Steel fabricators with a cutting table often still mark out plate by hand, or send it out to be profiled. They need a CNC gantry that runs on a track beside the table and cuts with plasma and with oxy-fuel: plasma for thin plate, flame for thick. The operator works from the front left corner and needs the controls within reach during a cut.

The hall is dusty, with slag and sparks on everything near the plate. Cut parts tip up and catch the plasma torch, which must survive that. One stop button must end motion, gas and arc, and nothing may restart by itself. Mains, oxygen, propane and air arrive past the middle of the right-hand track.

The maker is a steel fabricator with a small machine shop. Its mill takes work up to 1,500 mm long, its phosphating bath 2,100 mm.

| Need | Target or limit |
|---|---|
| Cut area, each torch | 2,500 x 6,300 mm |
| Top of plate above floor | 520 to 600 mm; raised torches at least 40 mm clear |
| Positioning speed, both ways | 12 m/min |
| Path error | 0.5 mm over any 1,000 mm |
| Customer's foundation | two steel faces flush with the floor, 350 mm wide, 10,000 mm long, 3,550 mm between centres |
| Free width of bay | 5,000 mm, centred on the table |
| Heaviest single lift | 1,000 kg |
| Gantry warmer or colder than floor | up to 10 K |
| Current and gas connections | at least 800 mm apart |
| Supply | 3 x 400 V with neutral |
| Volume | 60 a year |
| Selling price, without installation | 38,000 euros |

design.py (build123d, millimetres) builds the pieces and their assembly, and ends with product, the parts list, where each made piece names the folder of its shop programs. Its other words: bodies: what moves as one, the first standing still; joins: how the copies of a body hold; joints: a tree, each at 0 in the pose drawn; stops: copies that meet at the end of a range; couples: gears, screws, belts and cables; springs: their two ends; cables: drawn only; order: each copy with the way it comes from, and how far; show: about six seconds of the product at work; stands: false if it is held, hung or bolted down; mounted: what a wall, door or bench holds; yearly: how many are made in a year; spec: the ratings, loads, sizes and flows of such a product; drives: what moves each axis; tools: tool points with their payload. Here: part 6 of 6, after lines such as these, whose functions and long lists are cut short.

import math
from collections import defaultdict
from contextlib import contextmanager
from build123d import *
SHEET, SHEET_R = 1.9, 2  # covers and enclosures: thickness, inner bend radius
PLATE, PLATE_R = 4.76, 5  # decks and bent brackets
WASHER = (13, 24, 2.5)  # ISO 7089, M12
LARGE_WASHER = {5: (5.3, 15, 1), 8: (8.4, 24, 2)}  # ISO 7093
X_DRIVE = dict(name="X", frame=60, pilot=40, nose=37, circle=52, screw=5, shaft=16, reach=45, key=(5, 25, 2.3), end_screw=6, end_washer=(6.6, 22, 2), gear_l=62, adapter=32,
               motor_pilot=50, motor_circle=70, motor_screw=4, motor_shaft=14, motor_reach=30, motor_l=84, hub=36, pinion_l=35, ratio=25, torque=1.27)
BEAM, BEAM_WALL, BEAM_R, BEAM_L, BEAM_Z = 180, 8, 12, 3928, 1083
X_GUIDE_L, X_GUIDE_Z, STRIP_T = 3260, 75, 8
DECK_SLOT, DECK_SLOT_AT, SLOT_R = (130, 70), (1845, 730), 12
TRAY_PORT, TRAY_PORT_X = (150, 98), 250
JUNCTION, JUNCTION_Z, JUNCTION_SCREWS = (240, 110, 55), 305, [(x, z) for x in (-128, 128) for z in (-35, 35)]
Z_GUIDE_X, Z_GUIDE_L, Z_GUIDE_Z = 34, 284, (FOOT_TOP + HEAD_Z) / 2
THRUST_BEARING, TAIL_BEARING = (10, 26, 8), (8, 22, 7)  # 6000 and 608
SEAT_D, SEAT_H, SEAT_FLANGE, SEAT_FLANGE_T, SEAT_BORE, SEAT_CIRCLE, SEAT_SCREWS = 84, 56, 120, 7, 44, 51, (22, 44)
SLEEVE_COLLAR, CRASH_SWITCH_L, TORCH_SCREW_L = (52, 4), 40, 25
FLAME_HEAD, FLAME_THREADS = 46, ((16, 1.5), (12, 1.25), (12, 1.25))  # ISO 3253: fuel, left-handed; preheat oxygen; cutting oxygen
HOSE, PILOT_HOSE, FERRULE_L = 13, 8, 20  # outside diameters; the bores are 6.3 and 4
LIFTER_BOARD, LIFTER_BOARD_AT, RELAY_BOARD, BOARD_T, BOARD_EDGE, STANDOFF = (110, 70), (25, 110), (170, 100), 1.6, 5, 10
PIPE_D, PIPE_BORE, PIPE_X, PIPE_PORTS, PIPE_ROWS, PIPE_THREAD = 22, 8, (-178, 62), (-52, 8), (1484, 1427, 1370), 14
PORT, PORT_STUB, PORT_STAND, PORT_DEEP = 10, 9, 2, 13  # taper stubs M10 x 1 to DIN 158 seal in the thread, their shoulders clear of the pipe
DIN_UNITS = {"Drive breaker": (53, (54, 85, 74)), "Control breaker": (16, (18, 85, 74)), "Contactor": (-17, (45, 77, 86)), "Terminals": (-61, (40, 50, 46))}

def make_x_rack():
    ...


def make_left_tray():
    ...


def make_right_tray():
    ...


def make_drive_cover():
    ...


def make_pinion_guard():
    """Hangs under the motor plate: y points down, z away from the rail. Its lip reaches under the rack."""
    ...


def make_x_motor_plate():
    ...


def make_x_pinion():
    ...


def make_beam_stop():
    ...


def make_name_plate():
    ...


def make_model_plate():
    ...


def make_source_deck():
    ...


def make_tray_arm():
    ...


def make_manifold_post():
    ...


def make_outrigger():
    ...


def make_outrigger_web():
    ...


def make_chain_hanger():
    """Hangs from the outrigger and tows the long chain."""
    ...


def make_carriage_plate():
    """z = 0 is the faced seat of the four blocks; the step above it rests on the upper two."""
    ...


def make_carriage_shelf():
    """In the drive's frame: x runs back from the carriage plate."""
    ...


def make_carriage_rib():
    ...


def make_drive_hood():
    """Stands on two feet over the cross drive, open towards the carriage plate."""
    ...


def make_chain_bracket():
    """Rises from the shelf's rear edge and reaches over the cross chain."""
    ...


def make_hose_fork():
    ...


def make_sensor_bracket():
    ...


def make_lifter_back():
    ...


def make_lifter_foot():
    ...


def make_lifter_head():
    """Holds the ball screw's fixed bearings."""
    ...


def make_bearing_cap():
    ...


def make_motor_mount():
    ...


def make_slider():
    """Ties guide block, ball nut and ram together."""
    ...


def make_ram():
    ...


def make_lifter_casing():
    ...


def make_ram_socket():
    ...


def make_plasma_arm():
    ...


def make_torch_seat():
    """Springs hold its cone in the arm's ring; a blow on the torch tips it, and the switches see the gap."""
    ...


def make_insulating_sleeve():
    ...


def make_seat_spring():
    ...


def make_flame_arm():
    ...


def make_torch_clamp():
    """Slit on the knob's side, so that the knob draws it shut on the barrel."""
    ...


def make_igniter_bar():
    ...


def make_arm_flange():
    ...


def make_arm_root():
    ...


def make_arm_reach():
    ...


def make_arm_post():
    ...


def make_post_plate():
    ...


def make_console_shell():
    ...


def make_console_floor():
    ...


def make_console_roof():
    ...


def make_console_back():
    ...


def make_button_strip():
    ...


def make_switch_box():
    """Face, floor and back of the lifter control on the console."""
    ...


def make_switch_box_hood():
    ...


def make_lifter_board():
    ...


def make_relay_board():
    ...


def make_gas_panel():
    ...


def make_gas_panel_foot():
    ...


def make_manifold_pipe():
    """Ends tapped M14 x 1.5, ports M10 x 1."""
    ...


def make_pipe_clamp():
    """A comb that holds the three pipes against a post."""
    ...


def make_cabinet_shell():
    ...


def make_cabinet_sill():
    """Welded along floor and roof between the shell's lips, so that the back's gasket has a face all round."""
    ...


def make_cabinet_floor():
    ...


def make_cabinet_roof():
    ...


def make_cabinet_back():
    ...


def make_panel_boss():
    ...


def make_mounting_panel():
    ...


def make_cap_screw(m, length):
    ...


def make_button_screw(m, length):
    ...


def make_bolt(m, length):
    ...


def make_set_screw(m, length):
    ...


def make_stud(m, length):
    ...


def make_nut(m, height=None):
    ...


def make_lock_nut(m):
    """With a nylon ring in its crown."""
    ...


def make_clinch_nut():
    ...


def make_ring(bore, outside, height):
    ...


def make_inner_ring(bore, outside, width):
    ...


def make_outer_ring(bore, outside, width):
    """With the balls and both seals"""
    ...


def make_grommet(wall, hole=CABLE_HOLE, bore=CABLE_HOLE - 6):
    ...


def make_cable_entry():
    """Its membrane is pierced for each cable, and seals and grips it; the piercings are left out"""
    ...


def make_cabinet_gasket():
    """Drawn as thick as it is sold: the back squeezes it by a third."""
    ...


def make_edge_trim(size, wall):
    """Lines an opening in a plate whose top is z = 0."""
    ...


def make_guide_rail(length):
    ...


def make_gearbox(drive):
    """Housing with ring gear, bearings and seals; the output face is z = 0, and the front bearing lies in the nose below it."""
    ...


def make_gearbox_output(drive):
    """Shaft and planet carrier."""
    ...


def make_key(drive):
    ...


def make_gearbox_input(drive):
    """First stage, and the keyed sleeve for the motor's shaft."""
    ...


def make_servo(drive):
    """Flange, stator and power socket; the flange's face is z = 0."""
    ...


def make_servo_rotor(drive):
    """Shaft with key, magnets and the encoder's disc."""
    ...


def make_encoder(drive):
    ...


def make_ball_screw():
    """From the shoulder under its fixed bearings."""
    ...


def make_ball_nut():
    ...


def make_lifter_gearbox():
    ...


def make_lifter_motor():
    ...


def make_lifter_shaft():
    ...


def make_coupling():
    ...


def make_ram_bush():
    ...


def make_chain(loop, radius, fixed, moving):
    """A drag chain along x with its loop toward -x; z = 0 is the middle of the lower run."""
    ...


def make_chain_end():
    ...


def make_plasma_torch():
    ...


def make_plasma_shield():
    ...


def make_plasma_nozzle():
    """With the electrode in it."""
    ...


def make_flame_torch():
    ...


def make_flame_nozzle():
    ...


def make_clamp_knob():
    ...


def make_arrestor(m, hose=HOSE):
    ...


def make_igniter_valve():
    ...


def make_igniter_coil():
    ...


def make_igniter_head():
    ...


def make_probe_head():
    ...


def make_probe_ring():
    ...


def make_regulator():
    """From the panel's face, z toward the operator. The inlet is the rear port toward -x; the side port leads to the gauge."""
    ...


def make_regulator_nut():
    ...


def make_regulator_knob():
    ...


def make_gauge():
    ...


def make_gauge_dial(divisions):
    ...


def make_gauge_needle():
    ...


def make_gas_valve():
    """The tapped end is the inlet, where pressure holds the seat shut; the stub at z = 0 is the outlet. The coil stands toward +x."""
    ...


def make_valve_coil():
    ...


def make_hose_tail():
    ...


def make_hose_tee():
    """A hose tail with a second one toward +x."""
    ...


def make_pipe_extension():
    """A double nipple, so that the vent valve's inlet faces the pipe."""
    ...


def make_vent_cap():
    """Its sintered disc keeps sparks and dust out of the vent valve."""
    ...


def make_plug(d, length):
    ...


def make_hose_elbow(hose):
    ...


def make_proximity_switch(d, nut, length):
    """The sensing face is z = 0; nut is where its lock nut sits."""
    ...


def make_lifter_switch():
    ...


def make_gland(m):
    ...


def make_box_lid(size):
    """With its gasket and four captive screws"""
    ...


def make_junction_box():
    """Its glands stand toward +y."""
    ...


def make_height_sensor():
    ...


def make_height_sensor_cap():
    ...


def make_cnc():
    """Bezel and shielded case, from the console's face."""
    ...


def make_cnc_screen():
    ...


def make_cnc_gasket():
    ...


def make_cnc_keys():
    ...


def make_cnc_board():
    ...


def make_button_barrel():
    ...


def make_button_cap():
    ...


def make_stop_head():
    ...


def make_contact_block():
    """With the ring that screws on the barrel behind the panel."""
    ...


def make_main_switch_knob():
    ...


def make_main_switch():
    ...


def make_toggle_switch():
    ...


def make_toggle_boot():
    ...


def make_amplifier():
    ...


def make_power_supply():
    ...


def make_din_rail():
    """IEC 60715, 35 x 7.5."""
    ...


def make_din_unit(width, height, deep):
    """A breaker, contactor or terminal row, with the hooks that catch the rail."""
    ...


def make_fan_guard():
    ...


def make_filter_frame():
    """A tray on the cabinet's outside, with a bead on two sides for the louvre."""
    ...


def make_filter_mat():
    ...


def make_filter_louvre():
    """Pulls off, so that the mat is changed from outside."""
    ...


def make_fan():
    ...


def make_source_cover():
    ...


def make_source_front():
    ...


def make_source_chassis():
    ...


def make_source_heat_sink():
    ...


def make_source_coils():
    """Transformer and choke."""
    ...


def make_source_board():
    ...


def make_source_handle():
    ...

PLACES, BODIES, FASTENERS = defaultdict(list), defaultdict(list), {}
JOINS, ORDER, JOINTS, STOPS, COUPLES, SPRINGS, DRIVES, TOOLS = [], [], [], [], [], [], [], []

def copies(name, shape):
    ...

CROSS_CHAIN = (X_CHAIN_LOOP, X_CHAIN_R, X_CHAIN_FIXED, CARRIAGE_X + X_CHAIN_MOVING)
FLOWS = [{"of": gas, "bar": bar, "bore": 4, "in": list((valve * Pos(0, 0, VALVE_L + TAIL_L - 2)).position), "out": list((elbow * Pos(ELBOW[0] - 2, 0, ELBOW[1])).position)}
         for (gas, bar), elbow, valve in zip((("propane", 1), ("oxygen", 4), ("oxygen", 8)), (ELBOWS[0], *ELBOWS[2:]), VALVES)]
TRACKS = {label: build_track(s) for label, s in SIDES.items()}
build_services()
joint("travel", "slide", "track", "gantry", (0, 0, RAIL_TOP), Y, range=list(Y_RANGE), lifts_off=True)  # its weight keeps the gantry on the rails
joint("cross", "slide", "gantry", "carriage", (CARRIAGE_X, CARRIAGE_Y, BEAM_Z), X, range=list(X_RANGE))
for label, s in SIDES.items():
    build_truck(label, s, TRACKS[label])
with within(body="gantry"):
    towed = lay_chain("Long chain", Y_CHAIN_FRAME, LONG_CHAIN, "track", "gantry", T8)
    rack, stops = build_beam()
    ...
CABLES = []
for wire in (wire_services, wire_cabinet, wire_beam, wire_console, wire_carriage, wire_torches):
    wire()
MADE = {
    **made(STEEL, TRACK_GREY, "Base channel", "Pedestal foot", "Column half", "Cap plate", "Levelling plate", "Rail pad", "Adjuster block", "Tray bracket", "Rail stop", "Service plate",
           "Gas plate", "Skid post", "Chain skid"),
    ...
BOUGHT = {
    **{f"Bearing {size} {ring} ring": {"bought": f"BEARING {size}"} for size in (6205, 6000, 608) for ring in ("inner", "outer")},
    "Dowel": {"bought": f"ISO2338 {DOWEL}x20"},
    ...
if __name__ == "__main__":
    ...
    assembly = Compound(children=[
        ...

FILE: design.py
        *copies("Source deck", make_source_deck()),  # Source deck
        *copies("Tray arm", make_tray_arm()),  # Tray arm
        *copies("Manifold post", make_manifold_post()),  # Manifold post
        *copies("Outrigger", make_outrigger()),  # Outrigger
        *copies("Outrigger web", make_outrigger_web()),  # Outrigger web
        *copies("Chain hanger", make_chain_hanger()),  # Chain hanger
        *copies("Beam grommet", make_grommet(BEAM_WALL)),  # Beam grommet
        *copies("Deck trim", make_edge_trim(DECK_SLOT, PLATE)),  # Deck trim
        *copies("Pinion guard", make_pinion_guard()),  # Pinion guard
        *copies("Drive cover", make_drive_cover()),  # Drive cover
        *copies("Cross guide", make_guide_rail(X_GUIDE_L)),  # Cross guide
        *copies("X rack", make_x_rack()),  # X rack
        *copies("Beam stop", make_beam_stop()),  # Beam stop
        *copies("Name plate", make_name_plate()),  # Name plate
        *copies("Model plate", make_model_plate()),  # Model plate
        *copies("Left tray", make_left_tray()),  # Left tray
        *copies("Right tray", make_right_tray()),  # Right tray
        *copies("Tray trim", make_edge_trim(TRAY_PORT, SHEET)),  # Tray trim
        *copies("Cross chain", make_chain(*CROSS_CHAIN)),  # Cross chain
        *copies("Cross chain end", make_chain_end()),  # Cross chain end
        *copies("Carriage plate", make_carriage_plate()),  # Carriage plate
        *copies("Carriage shelf", make_carriage_shelf()),  # Carriage shelf
        *copies("Carriage rib", make_carriage_rib()),  # Carriage rib
        *copies("X motor plate", make_x_motor_plate()),  # X motor plate
        *copies("X gearbox output", make_gearbox_output(X_DRIVE)),  # X gearbox output
        *copies("X gearbox input", make_gearbox_input(X_DRIVE)),  # X gearbox input
        *copies("X gearbox", make_gearbox(X_DRIVE)),  # X gearbox
        *copies("X key", make_key(X_DRIVE)),  # X key
        *copies("X pinion", make_x_pinion()),  # X pinion
        *copies("X end washer", make_ring(*X_DRIVE["end_washer"])),  # X end washer
        *copies("X servo", make_servo(X_DRIVE)),  # X servo
        *copies("X servo rotor", make_servo_rotor(X_DRIVE)),  # X servo rotor
        *copies("X encoder", make_encoder(X_DRIVE)),  # X encoder
        *copies("Junction box", make_junction_box()),  # Junction box
        *copies("Junction box lid", make_box_lid(JUNCTION[:2])),  # Junction box lid
        *copies("Drive hood", make_drive_hood()),  # Drive hood
        *copies("Chain bracket", make_chain_bracket()),  # Chain bracket
        *copies("Hose fork", make_hose_fork()),  # Hose fork
        *copies("Sensor bracket", make_sensor_bracket()),  # Sensor bracket
        *copies("Height sensor", make_height_sensor()),  # Height sensor
        *copies("Height sensor cap", make_height_sensor_cap()),  # Height sensor cap
        *copies("Lifter back", make_lifter_back()),  # Lifter back
        *copies("Lifter guide", make_guide_rail(Z_GUIDE_L)),  # Lifter guide
        *copies("Lifter foot", make_lifter_foot()),  # Lifter foot
        *copies("Ram bush", make_ram_bush()),  # Ram bush
        *copies("Lifter switch", make_lifter_switch()),  # Lifter switch
        *copies("Ball nut", make_ball_nut()),  # Ball nut
        *copies("Ball screw", make_ball_screw()),  # Ball screw
        *copies("Slider", make_slider()),  # Slider
        *copies("Bearing 608 inner ring", make_inner_ring(*TAIL_BEARING)),  # Bearing 608 inner ring
        *copies("Bearing 608 outer ring", make_outer_ring(*TAIL_BEARING)),  # Bearing 608 outer ring
        *copies("Lifter head", make_lifter_head()),  # Lifter head
        *copies("Bearing 6000 inner ring", make_inner_ring(*THRUST_BEARING)),  # Bearing 6000 inner ring
        *copies("Bearing 6000 outer ring", make_outer_ring(*THRUST_BEARING)),  # Bearing 6000 outer ring
        *copies("Bearing cap", make_bearing_cap()),  # Bearing cap
        *copies("Spindle nut", make_lock_nut(10)),  # Spindle nut
        *copies("Ram", make_ram()),  # Ram
        *copies("Coupling", make_coupling()),  # Coupling
        *copies("Motor mount", make_motor_mount()),  # Motor mount
        *copies("Lifter motor", make_lifter_motor()),  # Lifter motor
        *copies("Lifter motor shaft", make_lifter_shaft()),  # Lifter motor shaft
        *copies("Lifter gearbox", make_lifter_gearbox()),  # Lifter gearbox
        *copies("Lifter casing", make_lifter_casing()),  # Lifter casing
        *copies("Gland", make_gland(12)),  # Gland
        *copies("Gland nut", make_nut(12, 6)),  # Gland nut
        *copies("Plasma arm", make_plasma_arm()),  # Plasma arm
        *copies("Torch seat", make_torch_seat()),  # Torch seat
        *copies("Seat spring", make_seat_spring()),  # Seat spring
        *copies("Crash switch", make_proximity_switch(8, SEAT_FLANGE_T - 1, CRASH_SWITCH_L)),  # Crash switch
        *copies("Insulating sleeve", make_insulating_sleeve()),  # Insulating sleeve
        *copies("Plasma torch", make_plasma_torch()),  # Plasma torch
        *copies("Plasma shield", make_plasma_shield()),  # Plasma shield
        *copies("Plasma nozzle", make_plasma_nozzle()),  # Plasma nozzle
        *copies("Torch screw", make_set_screw(6, TORCH_SCREW_L)),  # Torch screw
        *copies("Ram socket", make_ram_socket()),  # Ram socket
        *copies("Flame arm", make_flame_arm()),  # Flame arm
        *copies("Torch clamp", make_torch_clamp()),  # Torch clamp
        *copies("Flame torch", make_flame_torch()),  # Flame torch
        *copies("Clamp knob", make_clamp_knob()),  # Clamp knob
        *copies("Fuel arrestor", make_arrestor(FLAME_THREADS[0][0])),  # Fuel arrestor
        *copies("Flashback arrestor", make_arrestor(FLAME_THREADS[1][0])),  # Flashback arrestor
        *copies("Flame nozzle", make_flame_nozzle()),  # Flame nozzle
        *copies("Igniter bar", make_igniter_bar()),  # Igniter bar
        *copies("Igniter valve", make_igniter_valve()),  # Igniter valve
        *copies("Pilot arrestor", make_arrestor(FLAME_THREADS[0][0], PILOT_HOSE)),  # Pilot arrestor
        *copies("Igniter coil", make_igniter_coil()),  # Igniter coil
        *copies("Igniter head", make_igniter_head()),  # Igniter head
        *copies("Probe head", make_probe_head()),  # Probe head
        *copies("Probe ring", make_probe_ring()),  # Probe ring
        *copies("Arm flange", make_arm_flange()),  # Arm flange
        *copies("Arm root", make_arm_root()),  # Arm root
        *copies("Arm reach", make_arm_reach()),  # Arm reach
        *copies("Arm post", make_arm_post()),  # Arm post
        *copies("Post plate", make_post_plate()),  # Post plate
        *copies("Console shell", make_console_shell()),  # Console shell
        *copies("Clinch nut", make_clinch_nut()),  # Clinch nut
        *copies("Console floor", make_console_floor()),  # Console floor
        *copies("Console roof", make_console_roof()),  # Console roof
        *copies("CNC case", make_cnc()),  # CNC case
        *copies("CNC gasket", make_cnc_gasket()),  # CNC gasket
        *copies("CNC screen", make_cnc_screen()),  # CNC screen
        *copies("CNC keys", make_cnc_keys()),  # CNC keys
        *copies("CNC board", make_cnc_board()),  # CNC board
        *copies("Button strip", make_button_strip()),  # Button strip
        *copies("Stop button barrel", make_button_barrel()),  # Stop button barrel

        *copies("Stop button head", make_stop_head()),  # Stop button head
        *copies("Contact block", make_contact_block()),  # Contact block
        *copies("Push button barrel", make_button_barrel()),  # Push button barrel
        *copies("Push button head", make_button_cap()),  # Push button head
        *copies("Console back", make_console_back()),  # Console back
        *copies("Switch box", make_switch_box()),  # Switch box
        *copies("Cabinet grommet", make_grommet(SHEET)),  # Cabinet grommet
        *copies("Toggle switch", make_toggle_switch()),  # Toggle switch
        *copies("Toggle boot", make_toggle_boot()),  # Toggle boot
        *copies("Standoff", make_ring(3, 4.2, STANDOFF)),  # Standoff
        *copies("Lifter board", make_lifter_board()),  # Lifter board
        *copies("Switch box hood", make_switch_box_hood()),  # Switch box hood
        *copies("Gas panel", make_gas_panel()),  # Gas panel
        *copies("Gas panel foot", make_gas_panel_foot()),  # Gas panel foot
        *copies("Regulator", make_regulator()),  # Regulator
        *copies("Fuel regulator", make_regulator()),  # Fuel regulator
        *copies("Regulator nut", make_regulator_nut()),  # Regulator nut
        *copies("Regulator knob", make_regulator_knob()),  # Regulator knob
        *copies("Gauge", make_gauge()),  # Gauge
        *copies("Gauge dial", make_gauge_dial(16)),  # Gauge dial
        *copies("Gauge needle", make_gauge_needle()),  # Gauge needle
        *copies("Fuel gauge", make_gauge()),  # Fuel gauge
        *copies("Fuel gauge dial", make_gauge_dial(25)),  # Fuel gauge dial
        *copies("Fuel gauge needle", make_gauge_needle()),  # Fuel gauge needle
        *copies("Manifold pipe", make_manifold_pipe()),  # Manifold pipe
        *copies("Hose elbow", make_hose_elbow(HOSE)),  # Hose elbow
        *copies("Igniter elbow", make_hose_elbow(PILOT_HOSE)),  # Igniter elbow
        *copies("Gas valve", make_gas_valve()),  # Gas valve
        *copies("Valve coil", make_valve_coil()),  # Valve coil
        *copies("Hose tail", make_hose_tail()),  # Hose tail
        *copies("Hose tee", make_hose_tee()),  # Hose tee
        *copies("End plug", make_plug(PIPE_THREAD, 11)),  # End plug
        *copies("Port plug", make_plug(PORT, PORT_STUB)),  # Port plug
        *copies("Pipe extension", make_pipe_extension()),  # Pipe extension
        *copies("Vent cap", make_vent_cap()),  # Vent cap
        *copies("Pipe clamp", make_pipe_clamp()),  # Pipe clamp
        *copies("Cabinet shell", make_cabinet_shell()),  # Cabinet shell
        *copies("Cabinet floor", make_cabinet_floor()),  # Cabinet floor
        *copies("Cabinet roof", make_cabinet_roof()),  # Cabinet roof
        *copies("Cabinet sill", make_cabinet_sill()),  # Cabinet sill
        *copies("Panel boss", make_panel_boss()),  # Panel boss
        *copies("Mounting panel", make_mounting_panel()),  # Mounting panel
        *copies("Relay board", make_relay_board()),  # Relay board
        *copies("Servo amplifier", make_amplifier()),  # Servo amplifier
        *copies("Power supply", make_power_supply()),  # Power supply
        *copies("DIN rail", make_din_rail()),  # DIN rail
        *copies("Drive breaker", make_din_unit(*DIN_UNITS["Drive breaker"][1])),  # Drive breaker
        *copies("Control breaker", make_din_unit(*DIN_UNITS["Control breaker"][1])),  # Control breaker
        *copies("Contactor", make_din_unit(*DIN_UNITS["Contactor"][1])),  # Contactor
        *copies("Terminals", make_din_unit(*DIN_UNITS["Terminals"][1])),  # Terminals
        *copies("Fan", make_fan()),  # Fan
        *copies("Fan guard", make_fan_guard()),  # Fan guard
        *copies("Filter frame", make_filter_frame()),  # Filter frame
        *copies("Filter mat", make_filter_mat()),  # Filter mat
        *copies("Filter louvre", make_filter_louvre()),  # Filter louvre
        *copies("Cable entry", make_cable_entry()),  # Cable entry
        *copies("Main switch knob", make_main_switch_knob()),  # Main switch knob
        *copies("Main switch", make_main_switch()),  # Main switch
        *copies("Cabinet back", make_cabinet_back()),  # Cabinet back
        *copies("Cabinet gasket", make_cabinet_gasket()),  # Cabinet gasket
        *copies("Source chassis", make_source_chassis()),  # Source chassis
        *copies("Source cover", make_source_cover()),  # Source cover
        *copies("Source front", make_source_front()),  # Source front
        *copies("Source heat sink", make_source_heat_sink()),  # Source heat sink
        *copies("Source coils", make_source_coils()),  # Source coils
        *copies("Source board", make_source_board()),  # Source board
        *copies("Source handle", make_source_handle()),  # Source handle
        *copies("Bolt M5x12", make_bolt(5, 12)),  # Bolt M5x12
        *copies("Bolt M5x16", make_bolt(5, 16)),  # Bolt M5x16
        *copies("Bolt M6x90", make_bolt(6, 90)),  # Bolt M6x90
        *copies("Bolt M8x16", make_bolt(8, 16)),  # Bolt M8x16
        *copies("Bolt M8x20", make_bolt(8, 20)),  # Bolt M8x20
        *copies("Bolt M8x65", make_bolt(8, 65)),  # Bolt M8x65
        *copies("Bolt M8x70", make_bolt(8, 70)),  # Bolt M8x70
        *copies("Bolt M10x25", make_bolt(10, 25)),  # Bolt M10x25
        *copies("Bolt M12x25", make_bolt(12, 25)),  # Bolt M12x25
        *copies("Bolt M12x50", make_bolt(12, 50)),  # Bolt M12x50
        *copies("Bolt M12x70", make_bolt(12, 70)),  # Bolt M12x70
        *copies("Button screw M3x6", make_button_screw(3, 6)),  # Button screw M3x6
        *copies("Button screw M4x6", make_button_screw(4, 6)),  # Button screw M4x6
        *copies("Button screw M4x8", make_button_screw(4, 8)),  # Button screw M4x8
        *copies("Button screw M4x10", make_button_screw(4, 10)),  # Button screw M4x10
        *copies("Button screw M4x12", make_button_screw(4, 12)),  # Button screw M4x12
        *copies("Button screw M5x8", make_button_screw(5, 8)),  # Button screw M5x8
        *copies("Button screw M5x10", make_button_screw(5, 10)),  # Button screw M5x10
        *copies("Button screw M5x14", make_button_screw(5, 14)),  # Button screw M5x14
        *copies("Button screw M6x16", make_button_screw(6, 16)),  # Button screw M6x16
        *copies("Button screw M6x30", make_button_screw(6, 30)),  # Button screw M6x30
        *copies("Button screw M8x16", make_button_screw(8, 16)),  # Button screw M8x16
        *copies("Cap screw M3x16", make_cap_screw(3, 16)),  # Cap screw M3x16
        *copies("Cap screw M4x8", make_cap_screw(4, 8)),  # Cap screw M4x8
        *copies("Cap screw M4x12", make_cap_screw(4, 12)),  # Cap screw M4x12
        *copies("Cap screw M4x16", make_cap_screw(4, 16)),  # Cap screw M4x16
        *copies("Cap screw M4x20", make_cap_screw(4, 20)),  # Cap screw M4x20
        *copies("Cap screw M5x12", make_cap_screw(5, 12)),  # Cap screw M5x12
        *copies("Cap screw M5x16", make_cap_screw(5, 16)),  # Cap screw M5x16
        *copies("Cap screw M5x20", make_cap_screw(5, 20)),  # Cap screw M5x20
        *copies("Cap screw M5x40", make_cap_screw(5, 40)),  # Cap screw M5x40
        *copies("Cap screw M5x75", make_cap_screw(5, 75)),  # Cap screw M5x75
        *copies("Cap screw M6x16", make_cap_screw(6, 16)),  # Cap screw M6x16
        *copies("Cap screw M6x20", make_cap_screw(6, 20)),  # Cap screw M6x20
        *copies("Cap screw M6x30", make_cap_screw(6, 30)),  # Cap screw M6x30
        *copies("Cap screw M8x20", make_cap_screw(8, 20)),  # Cap screw M8x20
        *copies("Cap screw M8x30", make_cap_screw(8, 30)),  # Cap screw M8x30
        *copies("Cap screw M8x35", make_cap_screw(8, 35)),  # Cap screw M8x35
        *copies("Cap screw M8x90", make_cap_screw(8, 90)),  # Cap screw M8x90
        *copies("Lock nut M8", make_lock_nut(8)),  # Lock nut M8
        *copies("Nut M4", make_nut(4)),  # Nut M4
        *copies("Nut M5", make_nut(5)),  # Nut M5
        *copies("Nut M6", make_nut(6)),  # Nut M6
        *copies("Nut M8", make_nut(8)),  # Nut M8
        *copies("Nut M12", make_nut(12)),  # Nut M12
        *copies("Set screw M4x6", make_set_screw(4, 6)),  # Set screw M4x6
        *copies("Set screw M5x8", make_set_screw(5, 8)),  # Set screw M5x8
        *copies("Set screw M6x20", make_set_screw(6, 20)),  # Set screw M6x20
        *copies("Set screw M8x20", make_set_screw(8, 20)),  # Set screw M8x20
        *copies("Stud M8x110", make_stud(8, 110)),  # Stud M8x110
        *copies("Large washer M5", make_ring(*LARGE_WASHER[5])),  # Large washer M5
        *copies("Large washer M8", make_ring(*LARGE_WASHER[8])),  # Large washer M8
        *copies("Washer M12", make_ring(*WASHER)),  # Washer M12
    ])

product = {
    "name": "CNC plasma and oxy-fuel cutting gantry",
    "yearly": 60,
    "pieces": MADE | BOUGHT | FASTENERS,
    "bodies": dict(BODIES),
    "joins": JOINS,
    "joints": JOINTS,
    "stops": STOPS,
    "couples": COUPLES,
    "springs": SPRINGS,
    "drives": DRIVES,
    "tools": TOOLS,
    # Both supplies come from the site's isolator, fuses and earth-leakage breaker; the inlets' backs lie in a sealed terminal box.
    # 3 x 400 V, 40 A: plasma inlet, long chain, plasma source with its own switch. Its torch lead runs through the cross chain, its work lead (120 A) back to the work socket.
    # 3 x 400 V + N, 10 A: drive inlet, long chain, main switch, drive breaker, contactor; one phase (230 V) to each of the three amplifiers.
    #   Each amplifier (13 A peak) has a motor cable and an encoder cable: through the beam to the two trucks, through the cross chain to the carriage.
    #   Each has its own step and direction, so that the two trucks home one by one on their own limits.
    #   Neutral and earth go to the terminals; track, gantry with cabinet, and mounting panel each have an earth stud.
    # 24 V, 14.6 A: control breaker and power supply, then two branches.
    #   Relay board (fuse 5 A, 3.3 A drawn): fan, CNC, four gas valves, igniter and plasma start; inputs for the four travel limits, arc voltage and,
    #   by the carriage's multi-core and junction box, for the cross limits, lifter limits, crash switches and height sensor.
    #   CNC: one multi-core through beam and console arm (supply, step and direction, relay outputs, inputs); two of the green buttons plug into it.
    #   Lifter board (contactor's fourth pole, fuse 6.3 A; 0 V by its own terminal and wire to the supply): two H-bridges of 3.5 A, by the terminals, the multi-core and the junction box to the motors (2.8 A).
    #   They brake when idle. A lifter moves only while its limit for that way reports clear, and the plasma torch sinks only while both crash switches see their ring.
    # The first green button starts a relay that holds itself through the stop button and the three amplifiers' alarm contacts. It feeds the contactor, the amplifiers'
    # enable inputs, the other relays and the valves: a stop, an alarm or a power cut brakes the servos, cuts the lifters, shuts the gases and ends the arc until the next start.
    "cables": CABLES,
    "order": ORDER,
    "stands": False,
    "mounted": [base for track in TRACKS.values() for base in track["bases"]],
    "show": [
        {"move": {"plasma lift": -150}, "seconds": 0.8},
        {"move": {"cross": 500}, "seconds": 1},
        {"move": {"travel": 450}, "seconds": 1},
        {"move": {"cross": 0}, "seconds": 1},
        {"move": {"plasma lift": 0, "flame lift": -120}, "seconds": 0.8},
        {"move": {"travel": -150, "cross": 250}, "seconds": 1.2},
        {"move": {"flame lift": 0}, "seconds": 0.6},
        {"move": {"travel": 0, "cross": 0}, "seconds": 0.8},
    ],
    "spec": {
        "grams": 2130000,
        "volts": 400,
        "hot": {"Flame nozzle-1": 300, "Plasma nozzle-1": 300, "Igniter head-1": 200, "Igniter valve-1": 70},  # estimates
        "flows": FLOWS,
    },
}
